Subject: Bench machine for putting loose components on tape

We repack surface-mount parts for small assembly houses: returns, cut strips and parts that come in trays. We need a semi-automatic carrier tape reel packager. The operator puts the parts into the tape's pockets by hand. The machine seals cover film over them, counts them and winds the tape on a reel. We expect to sell 200 a year.

Tape and reels follow EIA-481: widths of 8 to 72 mm, pitches of 4 to 40 mm, and 330 mm reels with a 13 mm bore that weigh up to 2.5 kg full of parts, and 1.5 kg with empty tape. Pockets are up to 10 mm deep. Some empty tape has a separating film between its layers, which must be taken away. Cover film comes on 76.2 mm cores and seals at up to 180 °C. Film makers differ, so each of the two seal lines must shift by 0.8 mm either way, and be set to within 0.1 mm.

The machine must manage 3,000 parts an hour even at the longest pitch. An operator should change the tape width in ten minutes.

Our benches are 2,000 by 600 mm, with a shelf 700 mm above them. Two people carry the machine, so it may weigh 45 kg without reels. There is 220 V, 50 Hz, and dry air at 0.4 to 0.6 MPa. The parts are sensitive to static, so whatever they touch must be earthed. No finger may fit under the hot sealing tools.

The works cost should stay below 3,500 euros. The maker is an ordinary builder of small machines, with machining, sheet metal, welding and assembly in house. Foundries, moulders, forges, printing bureaus, platers, extruders and catalogue suppliers are all within reach.

# The design

**Where the reels go**

The bulky things are two 330 mm reels and a roll of cover film. The delicate thing is a flat stretch of tape where somebody fills pockets by hand. I first try both reels above the track. With the track 218 mm above the bench and 150 mm left for hands, their tops come to 218 + 150 + 330 = 698 mm. That leaves 2 mm under the shelf, and the reels hang between the operator's eyes and the pockets. So the tape runs in one line from right to left, with a reel on an arm at each end. The axes are 1,384 mm apart, which makes the machine 1,714 mm long. They lie 175 mm above the bench, so a reel clears it by 10 mm. Only the film roll and the small winder for the separating film go up; the film roll's discs reach 595 mm.

**One edge that never moves**

EIA-481 puts the sprocket holes 1.75 mm from one edge at every width. I fix that edge against a rear rail and move only the front one. Moving both rails about a centre line would keep the pockets in the middle, but sprocket, drive and reels would have to follow each change.

The front rail slides on two 12 mm shafts. With a single screw in the middle, only the 30 mm ball bushings would keep it square: 0.03 mm of play over 30 mm is 1 mrad, or 0.2 mm at the seal, 209 mm away. Two Tr12x2 screws, 274 mm apart and joined by a toothed belt, hold it better. Their 0.06 mm of backlash becomes 0.09 mm at the seal. One knob turns both, 2 mm a turn, so 8 to 72 mm takes 32 turns. A motor would be quicker, but the cost target rules it out for a setting made between jobs.

Wide pockets leave the front edge of the tape little to lie on. Two thin ledge strips widen the ledge, and sink up to 12 mm to carry the pocket floors where the pockets don't clear them.

**Moving by holes, not by friction**

A rubber feed roller that slips by 0.1% loses 16 mm over 1,000 pockets of 16 mm pitch. A sprocket loses nothing. Fifty pins at 4 mm give 200 mm a turn. A NEMA 23 stepper drives it through a 2:1 belt at up to 150 mm/s. On the same shaft a plain wheel carries the tape's front edge and follows the front rail along a key.

**Two lines of heat**

One wide heated tool would need a set of tools for the widths. I use two narrow shoes, one on each rail, so the front one moves with the width. Each blade is 52 mm long, so at 40 mm pitch successive seals overlap by 12 mm. Its land is 0.4 mm wide.

A cylinder above each shoe would sit in the heat. I put the cylinders below, where they pull the shoes down through a yoke and two rods. A 16 mm bore has 201 mm², which gives 80 N at 0.4 MPa. The return spring takes 19 N of that at the bottom. When the air fails it still pushes up with about 8 N, against some 3 N of weight. The 5 N left must beat the friction of the cylinder's seals, a figure to be had from its maker; if it doesn't, the spring must be stiffer. The shoes open only 6 mm.

Shoes and anvils are 420 stainless, hardened where they press. Mica 3 mm thick separates each shoe from its holder. The holder is steel: over 30 mm between the rods, 80 K spreads them by 0.03 mm, and aluminium would double that. A screw of 0.5 mm pitch with ten ticks shifts each head by 0.05 mm a tick, 1 mm either way, and the front one 3 mm further in for wide tapes.

**Slack between a stepping tape and a turning reel**

The tape stops and starts, and the take-up radius grows from 50 to 165 mm, so the reel can't be geared to the sprocket. A dancer takes up the slack by its own weight, and its switch runs a gearmotor. A slip clutch set to 0.3 N m limits the pull to 0.3 / 0.05 = 6 N on an empty hub. The supply reel has a felt brake. A small spool with its own slip clutch winds away the separating film. The cover film's roll sits between two discs, which a sprung flap closes at any film width.

**A frame that forgives its welds**

A 10 mm aluminium deck of 560 x 379 mm weighs 5.7 kg and still needs a box under it. A folded and welded hood of 2 mm steel is deck and box at once, with 4 mm doublers where the track stands. Welded decks aren't flat, so the front bearing supports and the left arm's foot stand on fitted shims.

Both arms are 10 mm aluminium plate. On the left, the reel, motor and spindle weigh about 40 N, 355 mm from the middle of two dowels, or 14 N m. The dowels are 60 mm apart, so the nearer one carries about 260 N. A sideways push of 30 N on the reel bends this arm by about 0.5 mm. The right arm is longer and only 84 mm deep, and gives about 2 mm. I accept that, because the rail guides the tape afterwards.

**Making 200 a year**

At this volume and price no piece earns a mould or a casting pattern. Covers, hatches and sheet brackets are laser-cut and folded, so I keep them to flat blanks and simple bends. Rails, arms, supports, seal frames and carriages are milled from 6061, and the supports are shaped so that foot and bearing seat are cut in one set-up. Spindles, width screws and film rollers are turned. The loading plates are bare 304, so that parts lie on an earthed surface. Motors, cylinders, valves, heaters, temperature controllers, PLC, touch panel, bearings, belts and pulleys are bought.

**Order of assembly**

The hood is welded and coated, then the stands go on. The rear rail is built up with its seal head and bolted to them. Guide shafts and index shaft follow, then the front rail with both screws, then the supports, each on shims made up to the gap measured under it. The belt goes on once the rails are parallel. Next come the left arm, index drive and film holder, then the right arm and winder. Hood and base are wired separately on the bench and meet in plugs, two earth clamps and push-in hose fittings, reached through two hatches and the rear opening. The loading plates close the job.

**Check against the email**

The shoe covers, the rear head's longer travel, the sprung width nuts, the cut-back ledges and the width belt's guard called for below aren't in the model yet, and all five hold up its release.

- Tape 8 to 72 mm: the rail reaches both ends, which stops on the guide shafts set. Missed for the widest pockets of 8 mm tape: EIA-481 allows 4.35 mm, and the ledges stand 4.2 mm apart. On 12 mm tape both figures are 8.2 mm, which leaves no play. Ledges, anvils, sprocket and plain wheel must be cut back; how far is still to be worked out.
- Pockets 10 mm deep: met; the strips sink 12 mm.
- Reels: 12.7 mm arbors for the 13 mm bore, and 10 mm clear of the bench. At 2.5 kg, the 260 N on a dowel presses the rail with 260 / (4 x 6.5) = 10 MPa, and 6061-T6 yields at about 276 MPa. Met.
- Separating film: taken away by the winder; its tension is to be tested.
- Counting: a fibre sensor looks into the pockets just ahead of the seal; to be tested with small parts.
- Film on 76.2 mm cores: met; acetal plugs of that diameter push into them.
- Supplies: 220 V serves as it is. The seal force is reckoned at the lowest air pressure, 0.4 MPa; whether it is enough belongs to the peel test.
- 180 °C: each shoe has its own 100 W heater and controller. Evenness along the blade and the peel force are to be tested.
- Seal shift of 0.8 mm: met for tapes up to 24 mm, with 1 mm either way, except on wide pockets: 0.8 mm inward on both sides leaves 20.2 - 1.6 = 18.6 mm between the anvils on 24 mm tape, where EIA-481 allows 20.1 mm. Missed inward on tapes of 32 mm and up: their film is narrower against the tape, and setting the heads to it uses 0.6 mm of the rear head's 1 mm inward and 3.2 mm of the front one's 4 mm. That leaves 0.4 mm at the rear and 0.8 mm at the front. The rear rail must be cut back to let its head go 0.6 + 0.8 = 1.4 mm inward; still to be worked out is how the longer travel keeps clear of the tape and its pockets at every width. On 32 mm tape the anvils then close from 28.2 mm apart to 28.2 - 1.4 - 4 = 22.8 mm, and EIA-481 allows pockets 23 mm wide; with those the last of the shift can't be used, because the seal would run onto the pocket. Whether the buyer needs the full shift on such wide pockets is to be asked. Setting within 0.1 mm: missed, because the front rail's 0.09 mm of play adds to the 0.05 mm tick, 0.14 mm in all. Both width nuts must be split and sprung to take up the play, at the price of a stiffer knob. Still to be worked out are how the loose half is kept from turning, and a spring that holds the rail and yet lets the knob turn; to be tested.
- 3,000 an hour: at 40 mm pitch the index takes 0.27 s, the shoes 0.12 s and a long seal 0.5 s, which is about 4,000 an hour. Met on paper if acceleration fits in the 0.31 s left of 1.2 s; that is to be tested, and the operator's hands may be slower.
- Width change in ten minutes: to be tested. Tapes of 32 mm and up need four change parts, which is the slow case.
- Bench and shelf: met, at 1,714 mm long, about 440 mm deep with the film flap open, and 595 mm high.
- 45 kg: estimated at 35 kg; to be weighed.
- Earthing: the plates are bonded through rails, washers and a strap; the resistance is to be tested.
- Fingers: missed. There is 6 mm under the blades, but nearly 10 mm beside them, under the body of each shoe, which is open at both ends. A cover on each head must shut in its shoe's outside, top and ends, and the two must lap across the track at every width: on 8 mm tape the shoes stand only 20.2 - 16 = 4.2 mm apart, which leaves no room for inner walls. Only a slot for tape and film may stay open, to be tested with a test finger and by threading film through it. Still to be worked out are how the covers slide past each other over 64 mm of width, and where the heater and thermocouple leads come out.
- 3,500 euros: not costed, which must be done before release. Hand-set width, sheet steel and no moulds serve it.

Weak spots: the outsides of the hot shoes are open to touch, and so is the hand-turned width belt. The covers must keep hands off the shoes too; the belt needs a guard that comes off for cleaning. With both strips down, the front edge of the tape has only 0.65 mm of ledge, or 0.45 mm when it lies against the rear wall, and less once the ledges are cut back; if trials show it dropping off, the track's play must be cut.

design.py (build123d, millimetres) builds the pieces and their assembly, and ends with product, the parts list, where each made piece names the folder of its shop programs. Its other words: bodies: what moves as one, the first standing still; joins: how the copies of a body hold; joints: a tree, each at 0 in the pose drawn; after: joints that move first; stops: copies that meet at the end of a range; loops: pins that close a linkage; couples: gears, screws, belts and cables; followers: pushed along until they touch; springs: their two ends; cables: drawn only; order: each copy with the way it comes from, and how far; show: about six seconds of the product at work; along: threaded on before the wire is fixed; beside: lies by the product; window: a spring in windows of both bodies; bends: pressed aside as the other moves; yearly: how many are made in a year; spec: the ratings, loads, sizes and flows of such a product; drives: what moves each axis; tools: tool points with their payload; harnesses: wires and cables with their ends, holds and runs, cut to length. Part 1 of 8:

FILE: design.py
"""Semi-automatic tape-and-reel machine. The tape runs from right to left; y = 0 lies midway between the rails."""
from functools import cache
from math import acos, atan2, cos, degrees, dist, hypot, pi, radians, sin, tan

from build123d import *


# ---- Metric screws: pitch, clearance hole, counterbore; heads as diameter, height, key
PITCH = {3: 0.5, 4: 0.7, 5: 0.8, 6: 1, 8: 1.25}
CLEAR = {3: 3.4, 4: 4.5, 5: 5.5, 6: 6.6, 8: 9}
COUNTERBORE = {3: 6.5, 4: 8, 5: 10, 6: 11}
CAP_HEAD = {3: (5.5, 3, 2.5), 4: (7, 4, 3), 5: (8.5, 5, 4), 6: (10, 6, 5)}
BUTTON_HEAD = {3: (5.7, 1.65, 2), 4: (7.6, 2.2, 2.5), 5: (9.5, 2.75, 3), 8: (14, 4.4, 5)}
BEARING = {"685": (5, 6.9, 11, 5), "688": (8, 10.6, 16, 5), "698": (8, 11.5, 19, 6), "6900": (10, 13.8, 22, 6),
           "6001": (12, 17.1, 28, 8), "6803": (17, 19.9, 26, 5)}  # bore, inner ring, outside, width
CLINCH = {3: (4.2, 6.3, 1.5), 4: (5.4, 7.9, 2), 6: (8.7, 11, 4)}  # self-clinching nuts: hole, outside, height
E_CLIP, E_CLIP_T, SPROCKET_CLIP_T = {4: 9, 6: 12, 8: 16}, 0.7, 1  # DIN 6799: outside by the groove's diameter; thickness of sizes 4 and 6, and of 8
E_GROOVE, SPROCKET_GROOVE = E_CLIP_T + 0.1, SPROCKET_CLIP_T + 0.1
PIPE_D, PIPE_PITCH, PIPE_STUD, PIPE_PORT = 9.7, 0.907, 5.5, 7  # G1/8, ISO 228; length of a stud, depth of a port
HOSE_BORE = {4: 2.5, 6: 4}

# ---- Fits, on the diameter, and edges
RUN, SLIP, SEAT, PRESS = 0.03, 0.02, 0.008, 0.02  # play of what runs and of what is pushed on; interference of a bearing's ring (k5, N7), and of a pin or hub
LEAD_IN, RELIEF, GRIND, CENTRE_D, DRILL_POINT = 0.4, 1.5, 0.15, 3, 0.3  # the point of a 118 degree drill is 0.3 d high

# ---- Tape, film and reels: EIA-481
TAPE_W, TAPE_MIN, TAPE_MAX, TAPE_T = 24, 8, 72, 0.3
HOLE_PITCH, HOLE_D, HOLE_Y = 4, 1.5, 11.5  # pockets and film of the 24 tape are centred on y = 0
TAPE_EDGE = HOLE_Y + 1.75  # the perforated edge stays here at every width
TAPE_FRONT = TAPE_EDGE - TAPE_W
POCKET_PITCH, POCKET_L, POCKET_W, POCKET_DEEP = 16, 11, 16, 4
POCKET_OFFSET = {8: 3.5, 24: 11.5, 32: 14.2, 72: 34.2}  # from the holes to the middle of the pockets, by the tape's width
TRACK_PLAY = 0.2  # each side
FILM_W, FILM_T, FILM_CORE_D = 21.3, 0.1, 76.2
FILM_ROLL_D = 165
REEL_D, REEL_HUB_D, REEL_BORE, REEL_WALL, PACK_D = 330, 100, 13, 2, 165
REEL_FRONT, REEL_REAR = TAPE_FRONT - TRACK_PLAY - REEL_WALL, TAPE_EDGE + TRACK_PLAY + REEL_WALL
ARBOR_D, ARBOR_SHOULDER, DRIVE_PIN_R = 12.7, 30, 9
KEY_SLOT, DRIVE_PIN_L = 1.5, 4  # the narrowest key slot that a reel may have

# ---- Cabinet
CAB_X, CAB_FRONT, LEAN = 280, -204, 27
CAB_REAR = 175
FOOT_H, BASE_T, SHEET = 35, 3, 2
FLOOR = FOOT_H + BASE_T
SKIRT_Z, LOW_DECK, HIGH_DECK, STEP_X = 56, 120, 162, -79
SLIT_Z, LIP, DOUBLER_T, COVER_T = 115, 22, 4, 1.5
FEET = [(x, y) for x in (-235, 235) for y in (-120, 140)]
BASE_SCREWS = [(x, y) for x in (-266, 266) for y in (-175, -68, 150)]
COVER_NUTS = [(-250, LOW_DECK - 14), (-110, LOW_DECK - 14), (-45, HIGH_DECK - 14), (250, HIGH_DECK - 14)]
COVER_LOW_SCREWS = [(x, 53) for x in (-225, 0, 225)]
CONTROLLERS, SCREEN, STOP_BUTTON = [(-39, 83), (21, 83)], (161, 60), (252, 83)  # x, and the way up the slope
CONTROLLER_CUT, SCREEN_CUT = 45, (119, 93)
GAUGE = (-129, -124)
REGULATORS = [(-107, 80), (-27, 80)]  # y, z
FILTER, INLET, PEDAL = (153, 107), (125, 90), (70, 70)  # y, z
FILTER_W, FILTER_SEAT, FILTER_OUTLET, FILTER_HOLES = 32, 30, 18, [(0, -12.5), (0, 12.5)]
SHUT_OFF_L, SLEEVE_SEAT, SLEEVE_L, SLEEVE_TRAVEL = 46, 6, 20, 8
TAKE_UP_GLAND, WINDER_GLAND = (98, 104), (70, 125)  # y, z
STEPPER_GLAND, SENSOR_GLANDS = (-230, 145), [(-202, 145), (-145, 145)]
AMPLIFIER, AMPLIFIER_SIZE, AMPLIFIER_RAIL_L, AMPLIFIER_RAIL_HOLES = (-108, 128), (10, 62, 18, 32), 40, [(-15, 0), (15, 0)]  # width, length, shoulder, height
HEAD_SOCKETS, SOCKET_MOUTH, SOCKET_L = [(80, 139), (-90, 139)], 4, 12  # y, z
GROMMETS = [(55, 139), (-55, 139)]  # y, z
TOP_HATCH, TOP_HATCH_SIZE, HATCH_LAP = (75, 112), (264, 84), 14
TOP_HATCH_SCREWS = [(x, y) for x in (-120, 0, 120) for y in (-49, 49)]
FLOOR_HATCH, FLOOR_HATCH_SIZE, FLOOR_BRIDGE_W = (0, -132), (396, 96), 32
FLOOR_HATCH_SCREWS = [(x, y) for x in (-205, 205) for y in (-50, 30)] + [(0, -55), (0, 55)]
BOARD_NOTCH = (-208, -88)  # in the base's rear flange, for a hand to reach the plugs of the interface board
FLOOR_VENTS, FLOOR_VENT_PITCH = [(20, 7, 40, 15), (-190, 7, 40, 6)], 12  # each row: its first slot, their length and number
COVER_VENTS, COVER_VENT_PITCH = [(0, 112, 40, 21), (-240, 80, 26, 13)], 10

# ---- On the base
DIN_Y, DIN_X0, DIN_X1, DIN_H = 115, -75, 225, 7.5
DIN_SCREWS = [(DIN_X0 + 8, DIN_Y), (DIN_X1 - 8, DIN_Y)]
RAIL_UNITS = {"PLC": (4, 60, 90, 55, 72, 12), "Distribution block": (42, 14, 46, 32, 40, 4),
              "Fuse terminal": (122, 6, 58, 32, 52, 1), "Stop contactor": (148, 45, 58, 42, 54, 5),
              "Circuit breaker": (190, 36, 82, 46, 70, 2)}  # x, width, length, shoulder, height, poles
END_STOPS, END_STOP_W, RAIL_HOOK = [(-29.5, DIN_Y), (211.5, DIN_Y)], 6, [(17.55, 0), (17.55, -1.05), (16.9, -1.05), (16.9, -3)]
FIBRE_SOCKET, FIBRE_PITCH = (-24, 20), 4.5  # y, z on the amplifier, midway between emitter and receiver
PLC_PLUGS, PLUG_PITCH = {"touch panel": (-1, 4, 4), "alarms": (1, 6, 5)}, 3.81  # front or rear row, first pole, poles
PLUG_BRACKET, PLUG_BRACKET_SIZE, PLUG_BRACKET_HOLES = (84, 43), (80, 30, 27), [(-6, 6), (33, 6)]  # its front edge under the doubler; width, reach, drop
PLUG_WINDOWS, PLUG_DROP = {"heaters": (-23, 19, 10.6), "control": (20, 11, 8)}, 15  # x, width, height
POTENTIALS = ["PE", "N", "L", "+24V", "+24S", "0V"]  # a distribution block each; +24S lies behind the stop contactor
SUPPLY_UNIT, DRIVER, DUCT, BOARD, EARTH = (185, -35), (-170, 0), (118, 42), (-150, 115), (95, 152)
WALL_EARTH, WASHER_T, EARTH_NUT_H, LUG_T = (135, 140), 0.5, 3.2, 0.8
DECK_EARTH, RAIL_EARTH, LEAD_CLAMPS = (5, -80), (5, 195), [(0, 42), (-25, -82)]
LUG_SEAT = WASHER_T + EARTH_NUT_H
MANIFOLD, MANIFOLD_W, MANIFOLD_L, MANIFOLD_H, MANIFOLD_HOLES = (-105, -112), 24, 60, 22, [(8.5, -22), (-8.5, 22)]
GALLERY_D, GALLERY_L, PORT_PITCH, FITTING_H, REGULATOR_L, TRANSMITTER_L = 6, 43, 22, 15, 48, 30
RELAYS, VALVES = [(85, -20), (25, -20)], [(-65, 45), (-65, -45)]  # rear, front
SUPPLY_HOLES, DRIVER_HOLES, DUCT_HOLES = [(-39, 0), (39, 0)], [(0, -56), (0, 56)], [(-100, 0), (100, 0)]
DUCT_L, DUCT_H, UNIT_FOOT, DRIVER_PITCH, DRIVER_PLUGS = 250, 40, 4, 5.08, [-0.5, 6.5]  # the plugs' middles, in pitches
RELAY_HOLES, VALVE_HOLES = [(0, -23.8), (0, 23.8)], [(42, -9.5), (0, 9.5)]
VALVE_W, VALVE_H, VALVE_PORTS, VALVE_INLET, VALVE_PORT_Z, VALVE_EXHAUST_X = 27, 18, [(12, 0), (28, 0)], (20, -21), 32, [6, 34]
BOARD_HOLES = [(x, y) for x in (-45, 45) for y in (-30, 30)]
SPACER_H, BOARD_T, BOARD_CORNER, BOARD_SIZE, SPEED_BOARD_SIZE = 6, 1.6, 2, (100, 70), (58, 34)

# ---- Track
RAIL_IN, RAIL_T, RAIL_TOP, RAIL_BOTTOM, RAIL_END = 9.5, 12, 218, 166, 279.5
RAIL_OUT = RAIL_IN + RAIL_T
LEDGE = RAIL_TOP - 0.7
LEDGE_IN, POCKET_ROOM = 10.1, 19  # pockets 3.8 narrower than their tape, and this deep, pass between the ledges
LEDGE_RELIEF = LEDGE_IN - RAIL_IN
MOUTH_L, MOUTH_FLARE, RAMP_L, RAMP_DROP = 6, 1.5, 10, 2.5  # the lead-in of the track
STRIP_T, STRIP_H, STRIP_LEFT, STRIP_FOOT, STRIP_TAB = 1.5, 8, -134, 190, 13
STRIP_DROP, STRIP_SLOT, STRIP_HEAD_ROOM = 12, 5.6, (14.5, 3.5)  # the deepest pocket of 24 tape is 12
*STRIP_SCREWS, STRIP_CLAMP = STRIP_GUIDES = [(-76 + 146 * k, STRIP_FOOT) for k in range(3)]
AXIS_Z = 185.5  # index shaft, width screws and guide shafts
TABLE_X, TABLE_L, TABLE_W, TABLE_T, TABLE_SCREW_Y = 104, 350, 150, 2, 17
TABLE_SCREWS = [TABLE_X + 105 * (k - 1.5) for k in range(4)]
BAR_W, BAR_H, BAR_RIM, BAR_SCREW_Z = 20, 14, 6, 211.5
BAR_SCREW_SUNK = 5
BAR_L = RAIL_IN + TABLE_W - RAIL_OUT
BARS = [TABLE_X - TABLE_L / 2 + 8, TABLE_X + TABLE_L / 2 - 8]
XL_PITCH, XL_TEETH, XL_BELT_TEETH, XL_D = 5.08, 24, 132, 38.3
WIDTH_CENTRES = (XL_BELT_TEETH - XL_TEETH) / 2 * XL_PITCH
WIDTH_X = [-102, -102 + WIDTH_CENTRES]
LEAD, TR_D, TR_FLANK, TR_GAP = 2, 12, 15, 1.03  # Tr12x2, ISO 2904; the groove is TR_GAP wide on the pitch line, which leaves 0.06 of backlash
TR_PITCH_D, TR_ROOT_D, TR_NUT_BORE, TR_NUT_ROOT_D = TR_D - LEAD / 2, TR_D - LEAD - 0.5, TR_D - LEAD, TR_D + 0.5
THREAD_FRONT, THREAD_REAR, THREAD_START, SCREW_END = -106, -14, -107.5, RAIL_IN + 7
WIDTH_PULLEY_Y, WIDTH_KNOB_Y, KNOB_L = -145, -153, 22
SCREW_FRONTS = [WIDTH_KNOB_Y - 16, WIDTH_PULLEY_Y - 8]
NUT_FLANGE_D, NUT_FLANGE, NUT_L = 33, 7, 30
NUT_RECESS, OILER_D = 12, 4
NUT_THREAD_START = -NUT_L - LEAD / 2
NUT_HOLES = [(x, y) for x in (-9.5, 9.5) for y in (-9.5, 9.5)]
GUIDE_X, GUIDE_D, BUSHING_L = [-48, 118], 12, 30
BUSHING_HOLES = [(x, y) for x in (-11.3, 11.3) for y in (-11.3, 11.3)]  # LMK12
STAND_W, STAND_T, STAND_TOP, STAND_PITCH, STAND_SCREW_Z = 50, 30, 205, 17, 197
COLLAR_Y = -RAIL_OUT - BUSHING_L - (TAPE_MAX - TAPE_W)
SUPPORT_T, SUPPORT_W, SUPPORT_TOP, SUPPORT_Y, INDEX_SUPPORT_Y = 10, 54, 209, -126, -134
MIDDLE_SUPPORT_SCREWS = [GUIDE_X[0] + d for d in (-STAND_PITCH, STAND_PITCH)]
SHIM_T = 1

# ---- Index drive
INDEX_X, INDEX_D, PINS, WHEEL_D, WHEEL_IN, WHEEL_T, WHEEL_POCKET = -233, 10, 50, 63.4, LEDGE_IN, 4, 5
INDEX_SHOULDER, INDEX_COLLAR = INDEX_SUPPORT_Y - 8, (WHEEL_IN + WHEEL_T, RAIL_OUT - BEARING["6900"][3])
WHEEL_REACH, WHEEL_HUB_D, WHEEL_SHOULDER_D, WHEEL_COLLAR_L = STRIP_T, 15, 19.5, 9  # the support wheel is set up to this much further under the tape
WHEEL_SEAT, WHEEL_LAND_D = TRACK_PLAY - TAPE_FRONT - WHEEL_IN + WHEEL_REACH, 2 * (LEDGE + TAPE_T + FILM_T - AXIS_Z)
PIN_BASE, PIN_TIP, PIN_H = 1, 0.5, 1.4  # for EIA-481 holes, 1.5 at 4
KEY_W, KEY_L, KEY_Y, KEY_FLOOR, KEYWAY_TOP, KEYWAY_W = 3, 100, -36.5, 3.2, 6.4, 3.06  # DIN 6885 on a 10 shaft
INDEX_BELT_Y, INDEX_CENTRES, SMALL_PULLEY_D, LARGE_PULLEY_D = 39, 67, 14.5, 29.8  # HTD 3M, 16 and 32 teeth
STEPPER_X, STEPPER_Y = INDEX_X - INDEX_CENTRES, 57.5
NEMA23 = [(x, y) for x in (-23.57, 23.57) for y in (-23.57, 23.57)]
STEPPER_FEET = [(x, y) for x in (-17, 17) for y in (-44, 44)]
GUARD_T, GUARD_H, GUARD_SCREWS = 1, 23, [(INDEX_X + x, AXIS_Z + 32) for x in (-26, 8)]
PINCH_D, LEVER_IN, LEVER_T, LEVER_TAIL, LEVER_LIFT = 30, 18, 3, 163, 25
PINCH_W, LEVER_STOP_D = 5, 4
PINCH = (INDEX_X, LEDGE + TAPE_T + FILM_T + PINCH_D / 2)
LEVER_PIVOT, HORN = (-262, PINCH[1]), (-267, 259)
BRACKET_SCREWS = [(-253, 206), (-222, 208)]

# ---- Seal heads: x from the middle of the blade, y outward from the middle of the track, z from the top of the rails
SEAL_X, SEAL_STROKE, SEAL_TRIM, SHOE_L = -174, 6, 1, 52
WIDE_TRIM = 3  # the front head goes this much further in, for tapes with two rows of holes
TRIM_IN = [SEAL_TRIM, SEAL_TRIM + WIDE_TRIM]  # rear, front
BLADE_Z = LEDGE + TAPE_T + FILM_T + SEAL_STROKE - RAIL_TOP
SHOE_OUT, HOLDER_IN, HOLDER_OUT, HOLDER_BOTTOM, HEAD_TOP = 20.5, 23.5, 33.5, 7, 35
HEATER_Y, HEATER_Z, HEATER_D, HEATER_SCREW_X, PROBE_Z = 15, 15, 6, 8, 23
THERMAL_FUSE, FUSE_L, FUSE_HEAD = (-8, HEATER_Y), 9, 3
BLADE_LAND, BLADE_ROOT, BLADE_FLANK, BLADE_COVE = 0.4, 9, 30, 1
SHOE_IN = ANVIL_IN = LEDGE_IN  # untrimmed, both are flush with the ledge, and the seal ends 0.15 inside the film's edge
ANVIL_BOTTOM, ANVIL_GAP, ANVIL_LEAD, ANVIL_FLARE = -11, 0.3, 4.5, 1.2
SHOE_SPRING, SHOE_SPRING_SEATS, SHOE_SPRING_POCKET = (0, 28), (-10, 14), 6.5
SHOE_SCREWS = [(-16, 28.5), (16, 28.5)]
RODS, YOKE_Z = [(-15, 28.5), (15, 28.5)], -85
ROD_D, ROD_SEAT, ROD_SCREW_Z, ROD_GROOVE_D, ROD_GROOVE_W, BUSH_D, BUSH_L = 4.96, 15, 18, 4, 3, 7, 8
ROD_L = HOLDER_BOTTOM + ROD_SEAT - YOKE_Z
ROD_GROOVE = [ROD_SCREW_Z - YOKE_Z + way * ROD_GROOVE_W / 2 for way in (-1, 1)]
CARRIAGE_IN, CARRIAGE_FACE, CARRIAGE_OUT, CARRIAGE_BOTTOM = RAIL_OUT + SEAL_TRIM, 35.5, 41, -23
FRAME_IN, FRAME_OUT, ADJUSTER_Z, ADJUSTER_PITCH = CARRIAGE_OUT + SEAL_TRIM, 50, -7, 0.5
FRAME_WINDOW, FRAME_STEP, FRAME_BOTTOM, NUT_PLATE_T = -22.5, -42, -49, 5
ADJUSTER_TIP, ADJUSTER_SLEEVE, ADJUSTER_END = 33, 54.5, 79.5
ADJUSTER_CLIP = FRAME_IN - NUT_PLATE_T - SEAL_TRIM
THIMBLE_TICKS, THIMBLE_TICK, FRAME_TICK, TICK_DEEP = 10, (4, 5.5), (-2.7, -1.5), 0.3
FRAME_SCREWS = [(-34.5, -7), (-34.5, -33), (44, -7), (44, -24.5), (44, -42)]
NUT_PLATE_SCREWS, TRIM_PINS = [(-15.5, -7), (15.5, -7)], [(-21.5, -17.5), (21.5, -17.5)]
TRIM_SPRING, TRIM_SPRING_SEAT, TRIM_SPRING_L, ANVIL_SCREWS = (0, -17.5), RAIL_OUT - WIDE_TRIM, 17, [(-7.5, -5.8), (7.5, -5.8)]
CYLINDER_Y, CYLINDER_W, CYLINDER_L, CYLINDER_OUT, PORTS_Z, HOSE_DROOP = 38, 20, 40, 49, [-34, -52], 35
CYLINDER_SCREWS = [(-6, 26.5), (6, 26.5)]
CYLINDER_BORE, CYLINDER_STROKE, PISTON_T, PISTON_TOP, ROD_JOINT_L = 16, 10, 2.6, -36.7, 16
SENSOR_X, SENSOR_Y, SENSOR_Z, FIBRE_D = -140, HOLE_Y - POCKET_OFFSET[TAPE_W], RAIL_TOP + 3, 1.3

# ---- Cover film
GUIDE_ROLLER, GUIDE_ROLLER_D, GUIDE_FRONT, GUIDE_REAR, GUIDE_TOP, GUIDE_LOCK_Y = (-101, 227.5), 15, 16, 56, 244, 37
GUIDE_TRIM, GUIDE_PITCH, GUIDE_THREAD_L, GUIDE_ENDS = 1, 1, 12, (-12, 12.3)  # M10 x 1
GUIDE_THREAD = (GUIDE_REAR - 10, GUIDE_REAR + GUIDE_TRIM - 2 * GUIDE_PITCH)
GUIDE_TRACK = (-FILM_W / 2 - 0.1, FILM_W / 2 + 0.1)
GUIDE_FLANGE_D, GUIDE_RING_W, GUIDE_SLIT, GUIDE_NOSE = 18, 4, 1.5, -15
GUIDE_SCREWS = [(GUIDE_ROLLER[0] + x, 210.5) for x in (-10, 10)]
COVER, COVER_DISC_D, COVER_DISC_T, COVER_DISC_Y, COVER_SHAFT_D, COVER_SHAFT_END = (-306, 483), 224, 3, FILM_W / 2, 9.95, -91
ROLL_CORE_L, ROLL_CORE_SUNK = 5, 0.15  # the narrowest film is 5.3
COVER_HUB_HOLES = [(0, 17), (-15, -9), (15, -9)]
MAST_W, MAST_SCREWS = 88, [(COVER[0] + x, 345) for x in (-31, 31)]
HINGE_Y, HINGE_Z, KNUCKLE_R, RETAINER_W, RETAINER_LEAN, SHELF_T = -59, 322, 2.5, 79, 6, 8
RETAINER_OPEN, RETAINER_FOOT, SHELF_REBATE = 95, 4.5, 1.5  # open, its weight holds it on the stay
STAY_EYE, STAY_EYE_T, STAY_L, STAY_HOLE, STAY_LUG_T = (24, -31), 7, 150, (COVER[0], 351), 4  # the eye: up the stem and behind it
STAY_BUFFER_L, STAY_WASHER_T, STAY_LUG_TOP = 12, 1.6, 46
SHELF_SCREWS = [(COVER[0] + x, HINGE_Z - KNUCKLE_R - SHELF_T / 2) for x in (-28, 0, 28)]
HINGE_HOLES = [(x, 20) for x in (-28, 0, 28)]
RETAINER_SPRINGS = [(COVER[0] + x, 344) for x in (-44.5, 44.5)]
FILM_PIVOT, FILM_ARM_L, FILM_ARM_ANGLE, FILM_ARM_RANGE = (-241, 343), 100, 19, (-11, 8)
FILM_SPRING_POST, FILM_EYE_X, FILM_EYE, ANCHOR_EYE = (-211, 450), 75, 4, 9
FILM_END_SWITCH = (-211, 338)  # the film runs at 1.1 to 1.3 N; its end, taped to the core, pulls the arm 7 degrees down, over the switch, with 4.5 N
FILM_SWITCH_SET, FILM_SWITCH_NUT = 1, (8, 2.5)  # it is set up or down by this much, which is 2 degrees

# ---- Arms and reels
ARM_T, ARM_R, ARM_BOTTOM = 10, 42, 133
ARM_REAR = RAIL_OUT + ARM_T
TAKE_UP, SUPPLY, TAKE_UP_END, SUPPLY_END = (-608, 175), (776, 175), -102, -137
TAKE_UP_TURN, SUPPLY_TURN, CLAMP_SCREW_ANGLE, CLAMP_SCREW_Z = 3, 43, 50, 20.5
LEFT_ARM_SCREWS = [(x, z) for x in (-282, -256) for z in (174, 209)]
RIGHT_ARM_SCREWS = [(238, 176), (238, 195), (270, 185), (316, 174), (294, 145), (294, 200)]
LEFT_DOWELS, RIGHT_DOWELS = [(-282, 191), (-224, 208)], [(254, 185), (316, 148)]
ARM_FOOT_X, ARM_FOOT_TOP, ARM_FOOT_SCREW_Z = -241, 152, 143
ARM_BRACKET_END, ARM_BRACKET_SCREWS = 331, [95, 115, 135]
HOUSING_HOLES = [(0, 25), (-21.5, -12.5), (21.5, -12.5)]
HUB_BEARINGS, HOUSING_PILOT, HOUSING_FLANGE, HOUSING_END, FELT_T = [33, 47], 34, 6, 55, 2.5
FLANGE_SCREW_Y, BRAKE_THREAD, BRAKE_SLOT, BRAKE_SPRING_L = 25.5, (68, 94), 3.2, 12
ARBOR_L, CLAMP_NOSE = 8, 4  # together they fit the narrowest reel
GEARMOTOR_L = 80
GEARMOTOR_HOLES = [(x, y) for x in (-23, 23) for y in (-23, 23)]
TAKE_UP_MOTOR_Y, TAKE_UP_BRACKET_T, TAKE_UP_WEB, TAKE_UP_FEET = 94, 3, 38, [(x, z) for x in (55, 72) for z in (-22, 22)]
TAKE_UP_BRACKET_W, COUPLING_GUARD_H, COUPLING_GUARD_LIP, COUPLING_GUARD_SCREWS = 66, 54, 12, [(-25.5, 33), (25.5, 33)]
DANCER_PIVOT, DANCER_L, DANCER_ANGLE, DANCER_RANGE = (-428, 185), 89, -7, (-16, 12)  # its switch changes over at -2; above that it takes up the run-on of the reel
SWING_Y, SWING_W, SWING_T, STOP_PIN_R, STOP_SLOT_DEEP = 21, 22, 6, 30, 6
ROLLER_D, ROLLER_L, ROLLER_Y = 30, 80, 14
TOGGLE, TOGGLE_THROW = (-413, 239), 9
MICROSWITCH, MICROSWITCH_T, MICROSWITCH_HOLES = (-404.5, 217), 10.3, [(11.1, 5.15), (-11.1, -5.15)]
MICROSWITCH_SUNK = 4.3  # the tape sweeps past its screw heads as the reel fills
MICROSWITCH_Y = RAIL_OUT + MICROSWITCH_SUNK
LEAF_PIVOT, LEAF_WIRE, LEAF_RANGE = (2, -4), 1, (-12, 20)

# ---- Interleaf winder
SPOOL, SPOOL_D, SPOOL_FRONT, SPOOL_REAR = (462.5, 316), 120, -12, 15
SPOOL_CORE_D, WINDER_SOCKET = 70, 19.5
CLUTCH_D, CLUTCH_SEAT, CLUTCH_BORE, CLUTCH_WASHER_T, CLUTCH_SCREW_L, SPIGOT_L = 22, -10, 16.5, 1.6, 16, 11
WINDER_END = CLUTCH_SEAT + 0.5
SPOOL_HOLES = [(-15, 0), (15, 0)]
POST_W, POST_TOP, DIAL, ROCKER, ROCKER_THROW = 100, 435, (467, 413), (498, 413), 10
DIAL_TICKS, DIAL_SWEEP, DIAL_TICK, PANEL_T = 11, 270, (14.8, 17.2), 2
POST_REAR = ARM_REAR + ARM_T
POST_SCREWS = [(SPOOL[0] + x, 198) for x in (-36, 36)]
SPEED_BOARD, SPEED_BOARD_HOLES = (470, 379), [(-24, 0), (24, 0)]
WINDER_COVER, WINDER_COVER_HOLES = (470, 393), [(-35, 26), (35, -10)]
WINDER_COVER_H, WINDER_COVER_SLOT = 24, 28
DEFLECTOR_X, DEFLECTOR_Z, DEFLECTOR_FRONT, DEFLECTOR_FLAT, DEFLECTOR_R = 354, RAIL_TOP, -63, 52, 26
DEFLECTOR_FOOT, DEFLECTOR_SCREWS = 48, [(DEFLECTOR_X + x, 207) for x in (14, 38)]
FINGER_TURN, FINGER_Z, FINGER_T, DEFLECTOR_T = 8, RAIL_TOP + TABLE_T + 3, 2, 2

# ---- Change parts for tapes of 32 to 72, which lie behind the machine
WIDER = TAPE_MAX - TAPE_W
SPARE_CORE, SPARE_ROLLER, SPARE_FINGER, SPARE_BRACKET = (20, 225), (85, 205), (170, 200), (140, 225)

# ---- Cable holders
RIGHT_ARM_CLIP = (380, 154)
LEFT_ARM_CLIPS, POST_CLIP, CORNER_CLIP = [(-470, 153), (-385, 153)], (499, 250), (460, 154)
CLIP_EYE, CLIP_FOOT, CABLE_D = (0, 8, 3.8), 2.4, 5.2
LEAD_CLIP_Y, LEAD_CLIP_DROP = 61.5, 6.2
TIE_MOUNT_H, WIRE_HOLE = 5, (-438, 213)
TIE_POST_Y, TIE_POST_H = 68, 28

HIGH_DECK_SCREWS = ([(x + d, RAIL_OUT + STAND_T / 2) for x in GUIDE_X for d in (-STAND_PITCH, STAND_PITCH)]
                    + [(x, SUPPORT_Y - SUPPORT_T / 2) for x in (*MIDDLE_SUPPORT_SCREWS, WIDTH_X[1] - STAND_PITCH, WIDTH_X[1] + STAND_PITCH)])
LOW_DECK_SCREWS = [(x + d, y) for x, y in ((INDEX_X, INDEX_SUPPORT_Y - SUPPORT_T / 2), (ARM_FOOT_X, ARM_REAR + STAND_T / 2))
                   for d in (-STAND_PITCH, STAND_PITCH)]
CUT = Mode.SUBTRACT


# ======== Places: each is named for the way that its z axis points
def up(x, y, z, turn=0):
    return Pos(x, y, z) * Rot(0, 0, turn)


def down(x, y, z, turn=0):
    return Pos(x, y, z) * Rot(180, 0, 0) * Rot(0, 0, turn)


def front(x, y, z, turn=0):
    return Pos(x, y, z) * Rot(90, 0, 0) * Rot(0, 0, turn)


def rear(x, y, z, turn=0):
    return Pos(x, y, z) * Rot(-90, 0, 0) * Rot(0, 0, turn)


def left(x, y, z, turn=0):
    return Pos(x, y, z) * Rot(0, -90, 0) * Rot(0, 0, turn)


def right(x, y, z, turn=0):
    return Pos(x, y, z) * Rot(0, 90, 0) * Rot(0, 0, turn)


def radial(r, z, angle=0):
    return Rot(0, 0, angle) * right(r, 0, z)


def fore(spot, y, turn=0):
    return front(spot[0], y, spot[1], turn)


def aft(spot, y, turn=0):
    return rear(spot[0], y, spot[1], turn)


def panel(x, rise):
    """On the sloping front of the cabinet."""
    return Pos(x, CAB_FRONT, SKIRT_Z) * Rot(90 - LEAN, 0, 0) * Pos(0, rise)


def on(z, spots, datum=(0, 0)):
    return [up(x - datum[0], y - datum[1], z) for x, y in spots]


def under(z, spots, datum=(0, 0)):
    return [down(x - datum[0], y - datum[1], z) for x, y in spots]


def around(centre, spots):
    return [(centre[0] + x, centre[1] + y) for x, y in spots]


def polar(centre, r, angle):
    return (centre[0] + r * cos(radians(angle)), centre[1] + r * sin(radians(angle)))


def point(spot, y):
    return Vector(spot[0], y, spot[1])


def along(a, b):
    """From a toward b, which lie in one upright plane along the track; y stays y."""
    return Plane(origin=a, x_dir=Vector(0, 1, 0).cross(b - a), z_dir=b - a).location


def between(a, b, off_a, off_b):
    way = (b - a).normalized()
    return a + way * off_a, b - way * off_b


def on_rail(name, k=0):
    x, width = RAIL_UNITS[name][:2]
    return up(x + k * width, DIN_Y, FLOOR + DIN_H)


def driver_terminal(k):
    return up(DRIVER[0] - 37.5, DRIVER[1] + k * DRIVER_PITCH, FLOOR + 14)


def slope_y(z):
    return CAB_FRONT + (z - SKIRT_Z) * tan(radians(LEAN))


# ---- Places that follow from the sizes
INDEX, STEPPER, SEAL = (INDEX_X, AXIS_Z), (STEPPER_X, AXIS_Z), (SEAL_X, RAIL_TOP)
WIDTH_AXES, GUIDE_AXES = [(x, AXIS_Z) for x in WIDTH_X], [(x, AXIS_Z) for x in GUIDE_X]
RAIL_SCREWS = [(x + d, STAND_SCREW_Z) for x in GUIDE_X for d in (-STAND_PITCH, STAND_PITCH)]
INLET_SCREWS = around(INLET, [(-20, 0), (20, 0)])
COUPLING_GUARD_HOLES = [right(TAKE_UP_WEB, *spot) for spot in COUPLING_GUARD_SCREWS]
COUPLING_GUARD_SEATS = [hole * Pos(0, 0, TAKE_UP_BRACKET_T) for hole in COUPLING_GUARD_HOLES]
OILER_SEAT = radial(NUT_FLANGE_D / 2, -NUT_FLANGE / 2)
DECK_SEATS = under(HIGH_DECK - SHEET - DOUBLER_T, HIGH_DECK_SCREWS) + under(LOW_DECK - SHEET - DOUBLER_T, LOW_DECK_SCREWS)
SHIMS = [up(GUIDE_X[0], SUPPORT_Y - SUPPORT_T / 2, HIGH_DECK), up(WIDTH_X[1], SUPPORT_Y - SUPPORT_T / 2, HIGH_DECK),
         up(INDEX_X, INDEX_SUPPORT_Y - SUPPORT_T / 2, LOW_DECK), up(ARM_FOOT_X, ARM_REAR + STAND_T / 2, LOW_DECK)]
STAND_SEATS = [aft(spot, RAIL_OUT + STAND_T - 5.5 - WASHER_T) for spot in RAIL_SCREWS]
RAIL_EARTH_SEAT = fore(RAIL_EARTH, -RAIL_OUT - WASHER_T)
DRIVER_SEATS = on(FLOOR + UNIT_FOOT + WASHER_T, around(DRIVER, DRIVER_HOLES))
TRACK_BOND, DRIVER_BOND = 4, 2  # the deck screw and the driver's screw that have an earth lug under their heads
BASE_THREADS = {3: on(BASE_T, around(BOARD, BOARD_HOLES) + around(MANIFOLD, MANIFOLD_HOLES) + [s for valve in VALVES for s in around(valve, VALVE_HOLES)]),
                4: on(BASE_T, DIN_SCREWS + around(DRIVER, DRIVER_HOLES) + around(DUCT, DUCT_HOLES) + [s for relay in RELAYS for s in around(relay, RELAY_HOLES)])
                + on(BASE_T, around(FLOOR_HATCH, FLOOR_HATCH_SCREWS))
                + [rear(x, CAB_REAR, z - FOOT_H) for x, z in COVER_LOW_SCREWS]}
ARM_FOOT_SCREWS = [(ARM_FOOT_X + d, ARM_FOOT_SCREW_Z) for d in (-7, 7)]
DANCER_ROLLER, FILM_ROLLER = polar(DANCER_PIVOT, DANCER_L, DANCER_ANGLE), polar(FILM_PIVOT, FILM_ARM_L, FILM_ARM_ANGLE)
STOP_SLOTS = [polar(DANCER_PIVOT, STOP_PIN_R, DANCER_ANGLE), polar(FILM_PIVOT, STOP_PIN_R, FILM_ARM_ANGLE)]
DIAL_ANGLES = [90 + DIAL_SWEEP * (k / (DIAL_TICKS - 1) - 0.5) for k in range(DIAL_TICKS)]
THIMBLE_ANGLES = [90 + 360 * k / THIMBLE_TICKS for k in range(THIMBLE_TICKS)]
LEVER_POST = polar(LEVER_PIVOT, 28, LEVER_TAIL + 5)
LEVER_STOP = polar(polar(LEVER_PIVOT, 7.5, LEVER_TAIL + LEVER_LIFT), 6 + LEVER_STOP_D / 2, LEVER_TAIL + LEVER_LIFT + 90)
LEVER_SPRINGS = [between(point(HORN, y), point(LEVER_POST, y), -1.85, -1.85) for y in (14.5, -28)]
FILM_HOOK = polar(polar(FILM_PIVOT, FILM_EYE_X, FILM_ARM_ANGLE), SWING_W / 2 + FILM_EYE, FILM_ARM_ANGLE + 90)
FILM_SPRING = between(*[point(spot, SWING_Y - SWING_T / 2) for spot in (FILM_SPRING_POST, FILM_HOOK)], -1.75, 0)
RETAINER_PLACE = Pos(COVER[0], HINGE_Y, HINGE_Z) * Rot(90 - RETAINER_LEAN, 0, 0)
STAY_GUIDE = point(STAY_HOLE, POST_REAR - ARM_T / 2)
STAY_PIN, STAY_PIN_OPEN = [(RETAINER_PLACE * Rot(angle, 0, 0) * Pos(0, *STAY_EYE)).position for angle in (0, RETAINER_OPEN)]
STAY_PLACE = Plane(STAY_PIN, x_dir=STAY_GUIDE - STAY_PIN, z_dir=(1, 0, 0)).location
STAY_STOP = STAY_PLACE * right((STAY_GUIDE - STAY_PIN_OPEN).length + ARM_T / 2, 0, 0)
EAR_Y = HINGE_Y + (RETAINER_SPRINGS[0][1] - HINGE_Z) * tan(radians(RETAINER_LEAN)) - (KNUCKLE_R + SHEET / 2) / cos(radians(RETAINER_LEAN))
ANCHOR_Y, EAR_HOOK_Y, FRONT_DISC_Y = RAIL_OUT - ANCHOR_EYE, EAR_Y - 2.3, -COVER_DISC_Y
SPRINGS = {"Lever spring": (0.7, 5.5, 24, 25.7, dist(*LEVER_SPRINGS[0])), "Retainer spring": (1, 7, 51, 62, ANCHOR_Y - EAR_HOOK_Y),
           "Film arm spring": (0.63, 5, 94, 65, dist(*FILM_SPRING)), "Trim spring": (0.8, 6, 11, 22.5, TRIM_SPRING_L),
           "Shoe spring": (0.8, 6, 15, 29, SHOE_SPRING_SEATS[1] - SHOE_SPRING_SEATS[0]),
           "Clutch spring": (0.7, 10, 5, 20, CLUTCH_SEAT - CLUTCH_WASHER_T - WINDER_END + CLUTCH_SCREW_L),
           "Brake spring": (1.2, 15.5, 3, 22, BRAKE_SPRING_L)}  # wire, outside, active coils, free length, fitted length
HEADS = [up(SEAL_X, 0, RAIL_TOP), up(SEAL_X, 0, RAIL_TOP, 180)]  # rear, front
EARTH_SEATS = [up(*EARTH, FLOOR), left(CAB_X - SHEET, *WALL_EARTH), up(*DECK_EARTH, HIGH_DECK)]
GLANDS = [left(-CAB_X, *TAKE_UP_GLAND), up(*STEPPER_GLAND, LOW_DECK), right(CAB_X, *WINDER_GLAND), *on(LOW_DECK, SENSOR_GLANDS)]
AMPLIFIER_PLACE, AMPLIFIER_SCREWS = up(*AMPLIFIER, LOW_DECK + DIN_H), around(AMPLIFIER, AMPLIFIER_RAIL_HOLES)
SOCKET_PLACES = [left(STEP_X, *spot) for spot in HEAD_SOCKETS]
CLIPS = [*[aft(spot, ARM_REAR) for spot in (*LEFT_ARM_CLIPS, RIGHT_ARM_CLIP)], aft(POST_CLIP, POST_REAR, -90), aft(CORNER_CLIP, ARM_REAR)]
LOW_CEILING, HIGH_CEILING = LOW_DECK - SHEET, HIGH_DECK - SHEET
LEAD_CLAMP_SEATS = [down(x, y + CLIP_EYE[1], HIGH_CEILING - DOUBLER_T) for x, y in LEAD_CLAMPS]
PLUG_BRACKET_PLACE, PLUG_BRACKET_SEATS = up(*PLUG_BRACKET, HIGH_CEILING - DOUBLER_T), under(HIGH_CEILING - DOUBLER_T, around(PLUG_BRACKET, PLUG_BRACKET_HOLES))
DOUBLER_THREADS = [Pos(0, 0, DOUBLER_T - HIGH_CEILING) * seat for seat in LEAD_CLAMP_SEATS + PLUG_BRACKET_SEATS]
BAR_PLACES = [up(x, RAIL_OUT + BAR_L / 2, BAR_SCREW_Z, turn) for x, turn in zip(BARS, (180, 0))]
TIE_POST_SEAT = right(8 + BAR_RIM, RAIL_OUT + BAR_L / 2 - TIE_POST_Y, 0)
TIE_SEATS = {  # each piece with the mounts that stick on it, named for what they hold
    "High doubler-1": {"front leads": down(40, 24, HIGH_CEILING - DOUBLER_T, -90), "alarms": down(-15, 25, HIGH_CEILING - DOUBLER_T, -90),
                       "stop button": down(190, -85, HIGH_CEILING - DOUBLER_T), "front control": down(110, -70, HIGH_CEILING - DOUBLER_T, 90),
                       "rear control": down(118, 8, HIGH_CEILING - DOUBLER_T, 90)},
    "Hood-1": {"rear air supply": down(-168, 122, LOW_CEILING, 85), "front air supply": down(-165, -22, LOW_CEILING, 85),
               "rear valve hose": down(-100, 16, LOW_CEILING, -8), "front valve hose": down(-100, -72, LOW_CEILING, -5),
               "transmitters": down(-140, -96, LOW_CEILING), "pressures": down(-95, -96, LOW_CEILING),
               "rear leads": down(12, -25, HIGH_CEILING, 90), "touch panel": down(68, -15, HIGH_CEILING, 55),
               "earth": down(228, 122, HIGH_CEILING), "earth at the rear": fore((135, HIGH_DECK - 14), CAB_REAR - SHEET),
               "winder": down(218, 92, HIGH_CEILING, 20)},
    "Base-1": {"stepper": up(-246, 104, FLOOR, 90), "pedal": up(238, 122, FLOOR, -90), "right driver": up(-60, 70, FLOOR), "left driver": up(-185, 70, FLOOR),
               "front coil": up(-122, 5, FLOOR, 90), "rear pedal": up(160, 159, FLOOR), "left pedal": up(68, 159, FLOOR)},
    "Left arm-1": {"upper film end": aft((-228, 280), ARM_REAR, 90)},
    "Belt guard-1": {"lower film end": aft((-228, AXIS_Z + 6), ARM_REAR + GUARD_H + GUARD_T, 90)},
    "Take-up bracket-1": {"take-up motor": right(TAKE_UP[0] + TAKE_UP_WEB + TAKE_UP_BRACKET_T, 72, TAKE_UP[1] - 7, 90)}}
TIE_MOUNTS = {name: place for mounts in TIE_SEATS.values() for name, place in mounts.items()}
PARTINGS = {"heaters": ("Mini-Fit 2x4", 9.6), "control": ("Micro-Fit 2x3", 6.9), "winder": ("Micro-Fit 2", 6.9), "pedal": ("JST SM 2", 6.5),
            "stepper": ("Mini-Fit 2x2", 9.6)}  # plug pairs between hood and base, each of another kind, and their heights
MANIFOLD_PLACE, FILTER_PLACE, FILTER_INLET = up(*MANIFOLD, FLOOR), left(-CAB_X, *FILTER), up(0, 0, FILTER_W)
HOSE_PORTS = [up(0, 0, MANIFOLD_H), *[left(-MANIFOLD_W / 2, way * PORT_PITCH / 2, MANIFOLD_H / 2) for way in (-1, 1)]]  # supply, front and rear regulator
GALLERY_PORT = front(0, -MANIFOLD_L / 2, MANIFOLD_H / 2)
MANIFOLD_PORTS, SHUT_OFF = [*HOSE_PORTS, GALLERY_PORT], FILTER_PLACE * FILTER_INLET
REGULATOR_PLACES = [left(-CAB_X + SHEET, *spot) for spot in REGULATORS]
GAUGE_PORT, TRANSMITTER_PORT = under(-REGULATOR_L, [(-10, 0), (10, 0)])  # on a regulator's outlet side
VALVE_EXHAUSTS = [front(x, -VALVE_W / 2, VALVE_H / 2) for x in VALVE_EXHAUST_X]
CYLINDER_PORTS = [rear(0, CYLINDER_OUT - CYLINDER_Y, z - CARRIAGE_BOTTOM) for z in PORTS_Z]
RESTRICTORS = ([rear(SEAL_X, CYLINDER_OUT, RAIL_TOP + z, HOSE_DROOP) for z in PORTS_Z]
               + [front(SEAL_X, -CYLINDER_OUT, RAIL_TOP + z, -HOSE_DROOP) for z in PORTS_Z])
RESTRICTOR_MOUTH, NEEDLE_SEAT = right(15, 0, 8), left(-9, 0, 8)


# ======== Sketches and features
def outline(*corners, datum=(0, 0)):
    """A face through corners (x, y) or (x, y, radius)."""
    spots = [Vector(c[0] - datum[0], c[1] - datum[1]) for c in corners]
    ends = []
    with BuildSketch() as sketch:
        with BuildLine():
            for k, (spot, corner) in enumerate(zip(spots, corners)):
                if len(corner) == 2:
                    ends.append((spot, spot))
                    continue
                a, b = (spots[k - 1] - spot).normalized(), (spots[(k + 1) % len(spots)] - spot).normalized()
                half, r = acos(a.dot(b)) / 2, corner[2]
                ends.append((spot + a * (r / tan(half)), spot + b * (r / tan(half))))
                ThreePointArc(ends[-1][0], spot + (a + b).normalized() * (r / sin(half) - r), ends[-1][1])
            for k in range(len(ends)):
                if (ends[k - 1][1] - ends[k][0]).length > 1e-6:
                    Line(ends[k - 1][1], ends[k][0])
        make_face()
    return sketch.sketch


def offset_line(corners, t):
    """The line that runs t to the left of the given one."""
    spots = [Vector(*c) for c in corners]
    normals = [Vector(a.Y - b.Y, b.X - a.X).normalized() for a, b in zip(spots, spots[1:])]
    pairs = zip(normals[:1] + normals, normals + normals[-1:])
    return [tuple(spot + (m + n) * (t / (1 + m.dot(n))))[:2] for spot, (m, n) in zip(spots, pairs)]


def folded(corners, t):
    """The section of a sheet that lies left of the line, bent at an inner radius of one thickness."""
    near, far = list(corners), offset_line(corners, t)
    for k in range(1, len(corners) - 1):
        a, b, c = (Vector(*p) for p in corners[k - 1:k + 2])
        turns_left = (b - a).cross(c - b).Z > 0
        near[k], far[k] = (*near[k], t * (1 + turns_left)), (*far[k], t * (2 - turns_left))
    return outline(*near, *far[::-1])


def ribbon(wheels, t):
    """The section of a band over wheels (x, y, radius); a negative radius lies to its left."""
    normals = [wrap_normal(a, b) for a, b in zip(wheels, wheels[1:])]
    at = lambda k, normal, off: Vector(*wheels[k][:2]) + normal * (wheels[k][2] + off)
    with BuildSketch() as sketch:
        with BuildLine():
            for off in (0, t):
                for k, n in enumerate(normals):
                    Line(at(k, n, off), at(k + 1, n, off))
                    if k:
                        ThreePointArc(at(k, normals[k - 1], off), at(k, (n + normals[k - 1]).normalized(), off), at(k, n, off))
            for k in (0, -1):
                Line(at(k, normals[k], 0), at(k, normals[k], t))
        make_face()
    return sketch.sketch


def wrap_normal(a, b):
    angle = atan2(b[1] - a[1], b[0] - a[0]) + acos((a[2] - b[2]) / hypot(b[0] - a[0], b[1] - a[1]))
    return Vector(cos(angle), sin(angle))


def rectangle(x0, x1, y0, y1, r=None):
    return outline(*[(x, y, r) if r else (x, y) for x, y in ((x0, y0), (x1, y0), (x1, y1), (x0, y1))])


def centred(w, h, r=None, at=(0, 0)):
    return rectangle(at[0] - w / 2, at[0] + w / 2, at[1] - h / 2, at[1] + h / 2, r)


def hexagon(across_flats):
    return outline(*[polar((0, 0), across_flats / 2 / cos(pi / 6), 60 * k) for k in range(6)])


def extrude_z(sketch, z0, z1, mode=Mode.ADD):
    extrude(Plane.XY.offset(z0) * sketch, z1 - z0, dir=(0, 0, 1), mode=mode)


def extrude_x(sketch, x0, x1, mode=Mode.ADD):
    """The sketch is drawn in y and z."""
    extrude(Plane.YZ.offset(x0) * sketch, x1 - x0, dir=(1, 0, 0), mode=mode)


def extrude_y(sketch, y0, y1, mode=Mode.ADD):
    """The sketch is drawn in x and z."""
    extrude(Plane.XZ.offset(-y0) * sketch, y1 - y0, dir=(0, 1, 0), mode=mode)

def pattern(sketch, places):
    return Sketch([place * face for place in places for face in sketch.faces()])


def ring_of(sketch, count, start=0, span=360):
    return pattern(sketch, [Rot(0, 0, start + span * k / count) for k in range(count)])


def block(x0, x1, y0, y1, z0, z1, mode=Mode.ADD):
    with Locations((x0, y0, z0)):
        Box(x1 - x0, y1 - y0, z1 - z0, align=Align.MIN, mode=mode)


def revolved(*corners, mode=Mode.ADD):
    """Revolves corners (r, z) about Z."""
    revolve(Plane.XZ * outline(*corners), Axis.Z, mode=mode)


def turned(start, *steps, bore=0, edge=0.3, broken=0):
    """A stepped round along Z from start; each step is (diameter, where it ends).
    Both ends are chamfered by edge; the shoulders and the mouths of the bore by broken."""
    corners, z = [], start
    for k, (d, end) in enumerate(steps):
        r = d / 2
        near, far = [edge if not 0 <= n < len(steps) else broken * (d - steps[n][0] > 3 * broken) for n in (k - 1, k + 1)]
        corners += [(r - near, z)] * bool(near) + [(r, z + near), (r, end - far)] + [(r - far, end)] * bool(far)
        z = end
    r = bore / 2
    inside = [(r + broken, z), (r, z - broken), (r, start + broken), (r + broken, start)] if bore and broken else [(r, z), (r, start)]
    revolved(*corners, *inside)


def boss(places, d, height):
    with Locations(*places):
        Cylinder(d / 2, height, align=(Align.CENTER, Align.CENTER, Align.MIN))


def drill(places, d, depth):
    with Locations(*places):
        Cylinder(d / 2, depth, align=(Align.CENTER, Align.CENTER, Align.MAX), mode=CUT)


def sink(places, *corners):
    """Cuts holes whose half section runs through corners (r, z)."""
    tool = Solid.revolve((Plane.XZ * outline((0, 0), *corners)).face(), 360, Axis.Z)
    with Locations(*places):
        add(tool, mode=CUT)


def drill_blind(places, d, depth):
    sink(places, (d / 2, 0), (d / 2, -depth), (0, -depth - DRILL_POINT * d))


def centre_holes(*places):
    sink(places, (CENTRE_D / 2, 0), (0, -CENTRE_D / 2 / tan(radians(30))))


def fitted_bore(places, d, depth):
    """Bored or reamed, with a lead-in."""
    sink(places, (d / 2 + LEAD_IN, 0), (d / 2, -LEAD_IN), (d / 2, -depth), (0, -depth))


def bearing_seat(places, size, depth=None):
    _, _, outside, width = BEARING[size]
    fitted_bore(places, outside - SEAT, depth or width)


def tap_through(places, m, depth):
    drill(places, m, depth)


def tap_blind(places, m, depth, pitch=None):
    pitch = pitch or PITCH[m]
    core, drilled = (m - pitch) / 2, depth + 3 * pitch
    sink(places, (m / 2, 0), (m / 2, -depth), (core, -depth), (core, -drilled), (0, -drilled - 2 * DRILL_POINT * core))


def counterbore(places, m, depth, sunk=None):
    drill(places, CLEAR[m], depth)
    drill(places, COUNTERBORE[m], sunk or m + 0.5)


def countersink(places, m, depth):
    """For ISO 10642 heads."""
    drill(places, CLEAR[m], depth)
    with Locations(*places):
        Cone(m / 2, 1.12 * m, 0.62 * m, align=(Align.CENTER, Align.CENTER, Align.MAX), mode=CUT)


def flat(d, z0, z1):
    """A flat 0.5 deep toward +x, for a set screw."""
    block(d / 2 - 0.5, d, -d, d, z0, z1, CUT)


def engrave(places, x0, x1):
    """The 90 degree vee that a pointed cutter leaves along x."""
    with BuildSketch(mode=Mode.PRIVATE) as mouth:
        SlotCenterPoint(((x0 + x1) / 2, 0), (x1, 0), 2 * TICK_DEEP)
    tool = extrude(mouth.sketch, 0.01 - TICK_DEEP, taper=45, mode=Mode.PRIVATE)
    with Locations(*places):
        add(tool, mode=CUT)


def flutes(d, count, width, z0, z1):
    drill(on(z1, [polar((0, 0), d / 2 + width / 4, 360 * (k + 0.5) / count) for k in range(count)]), width, z1 - z0)


def helical_groove(root_d, mouth_d, z0, turns):
    """Cuts the right-hand groove of the trapezoidal thread, whose middle starts at z0 on +x."""
    half = lambda d, way: TR_GAP / 2 + way * abs(d - TR_PITCH_D) / 2 * tan(radians(TR_FLANK))
    section = [(root_d / 2, -half(root_d, -1)), (mouth_d / 2, -half(mouth_d, 1)), (mouth_d / 2, half(mouth_d, 1)), (root_d / 2, half(root_d, -1))]
    path = Wire([Edge.make_helix(LEAD, LEAD, min(root_d, mouth_d) / 2)])
    one_turn = Solid.sweep((Plane.XZ * outline(*section)).face(), path, is_frenet=True)
    with Locations(*[(0, 0, z0 + LEAD * k) for k in range(turns)]):
        add(one_turn, mode=CUT)


# ======== Cabinet
def hood_line(deck):
    """The outside of the hood, from the rear lip over a deck to the foot of the skirt."""
    return [(CAB_REAR, deck - LIP), (CAB_REAR, deck), (slope_y(deck), deck), (CAB_FRONT, SKIRT_Z), (CAB_FRONT, FLOOR)]


def make_hood():
    with BuildPart() as hood:
        extrude_x(folded(hood_line(LOW_DECK), SHEET), -CAB_X, STEP_X)
        extrude_x(folded([(slope_y(SLIT_Z), SLIT_Z), *hood_line(LOW_DECK)[3:]], SHEET), STEP_X, STEP_X + SHEET)
        extrude_x(folded(hood_line(HIGH_DECK), SHEET), STEP_X + SHEET, CAB_X)
        with Locations(*[panel(*spot) for spot in CONTROLLERS]):
            Box(CONTROLLER_CUT, CONTROLLER_CUT, 3 * SHEET, mode=CUT)  # IEC 61554, 48 x 48
        with Locations(panel(*SCREEN)):
            Box(*SCREEN_CUT, 3 * SHEET, mode=CUT)
        drill([panel(*STOP_BUTTON)], 16.2, SHEET)
        drill(on(HIGH_DECK, HIGH_DECK_SCREWS) + on(LOW_DECK, LOW_DECK_SCREWS), 6, SHEET)
        drill(on(LOW_DECK, [GAUGE]), 10.5, SHEET)
        drill(on(LOW_DECK, [STEPPER_GLAND, *SENSOR_GLANDS]), 12.5, SHEET)
        drill(on(LOW_DECK, AMPLIFIER_SCREWS), CLINCH[4][0], SHEET)
        drill([aft(spot, CAB_REAR) for spot in COVER_NUTS] + on(HIGH_DECK, around(TOP_HATCH, TOP_HATCH_SCREWS)), CLINCH[4][0], SHEET)
        drill(on(HIGH_DECK, [DECK_EARTH]), 4, SHEET)
        extrude_z(centred(*TOP_HATCH_SIZE, 8, TOP_HATCH), HIGH_CEILING, HIGH_DECK, CUT)
    return hood.part


def side_wall(deck, way):
    """A side of the cabinet, its outer face at x = 0 and its foot folded toward way."""
    inside = offset_line(hood_line(deck), SHEET)
    y0, y1 = inside[-1][0], inside[0][0]
    line = [(0, deck), (0, FLOOR), (way * LIP, FLOOR)]
    extrude_y(folded(line[::way], SHEET), y0, y1)
    extrude_x(outline((y1, FLOOR), *[(*c, SHEET) for c in inside[1:-1]], inside[-1]), -LIP, LIP, Mode.INTERSECT)
    drill(on(FLOOR + SHEET, [(x + way * CAB_X, y) for x, y in BASE_SCREWS if x * way < 0]), CLINCH[4][0], SHEET)


def make_left_side():
    with BuildPart() as side:
        side_wall(LOW_DECK, 1)
        drill([left(0, *spot) for spot in REGULATORS], 30.5, SHEET)
        drill([left(0, *FILTER)], 13, SHEET)
        drill([left(0, *FILTER) * Pos(*spot) for spot in FILTER_HOLES], CLINCH[3][0], SHEET)
        drill([left(0, *TAKE_UP_GLAND)], 12.5, SHEET)
    return side.part
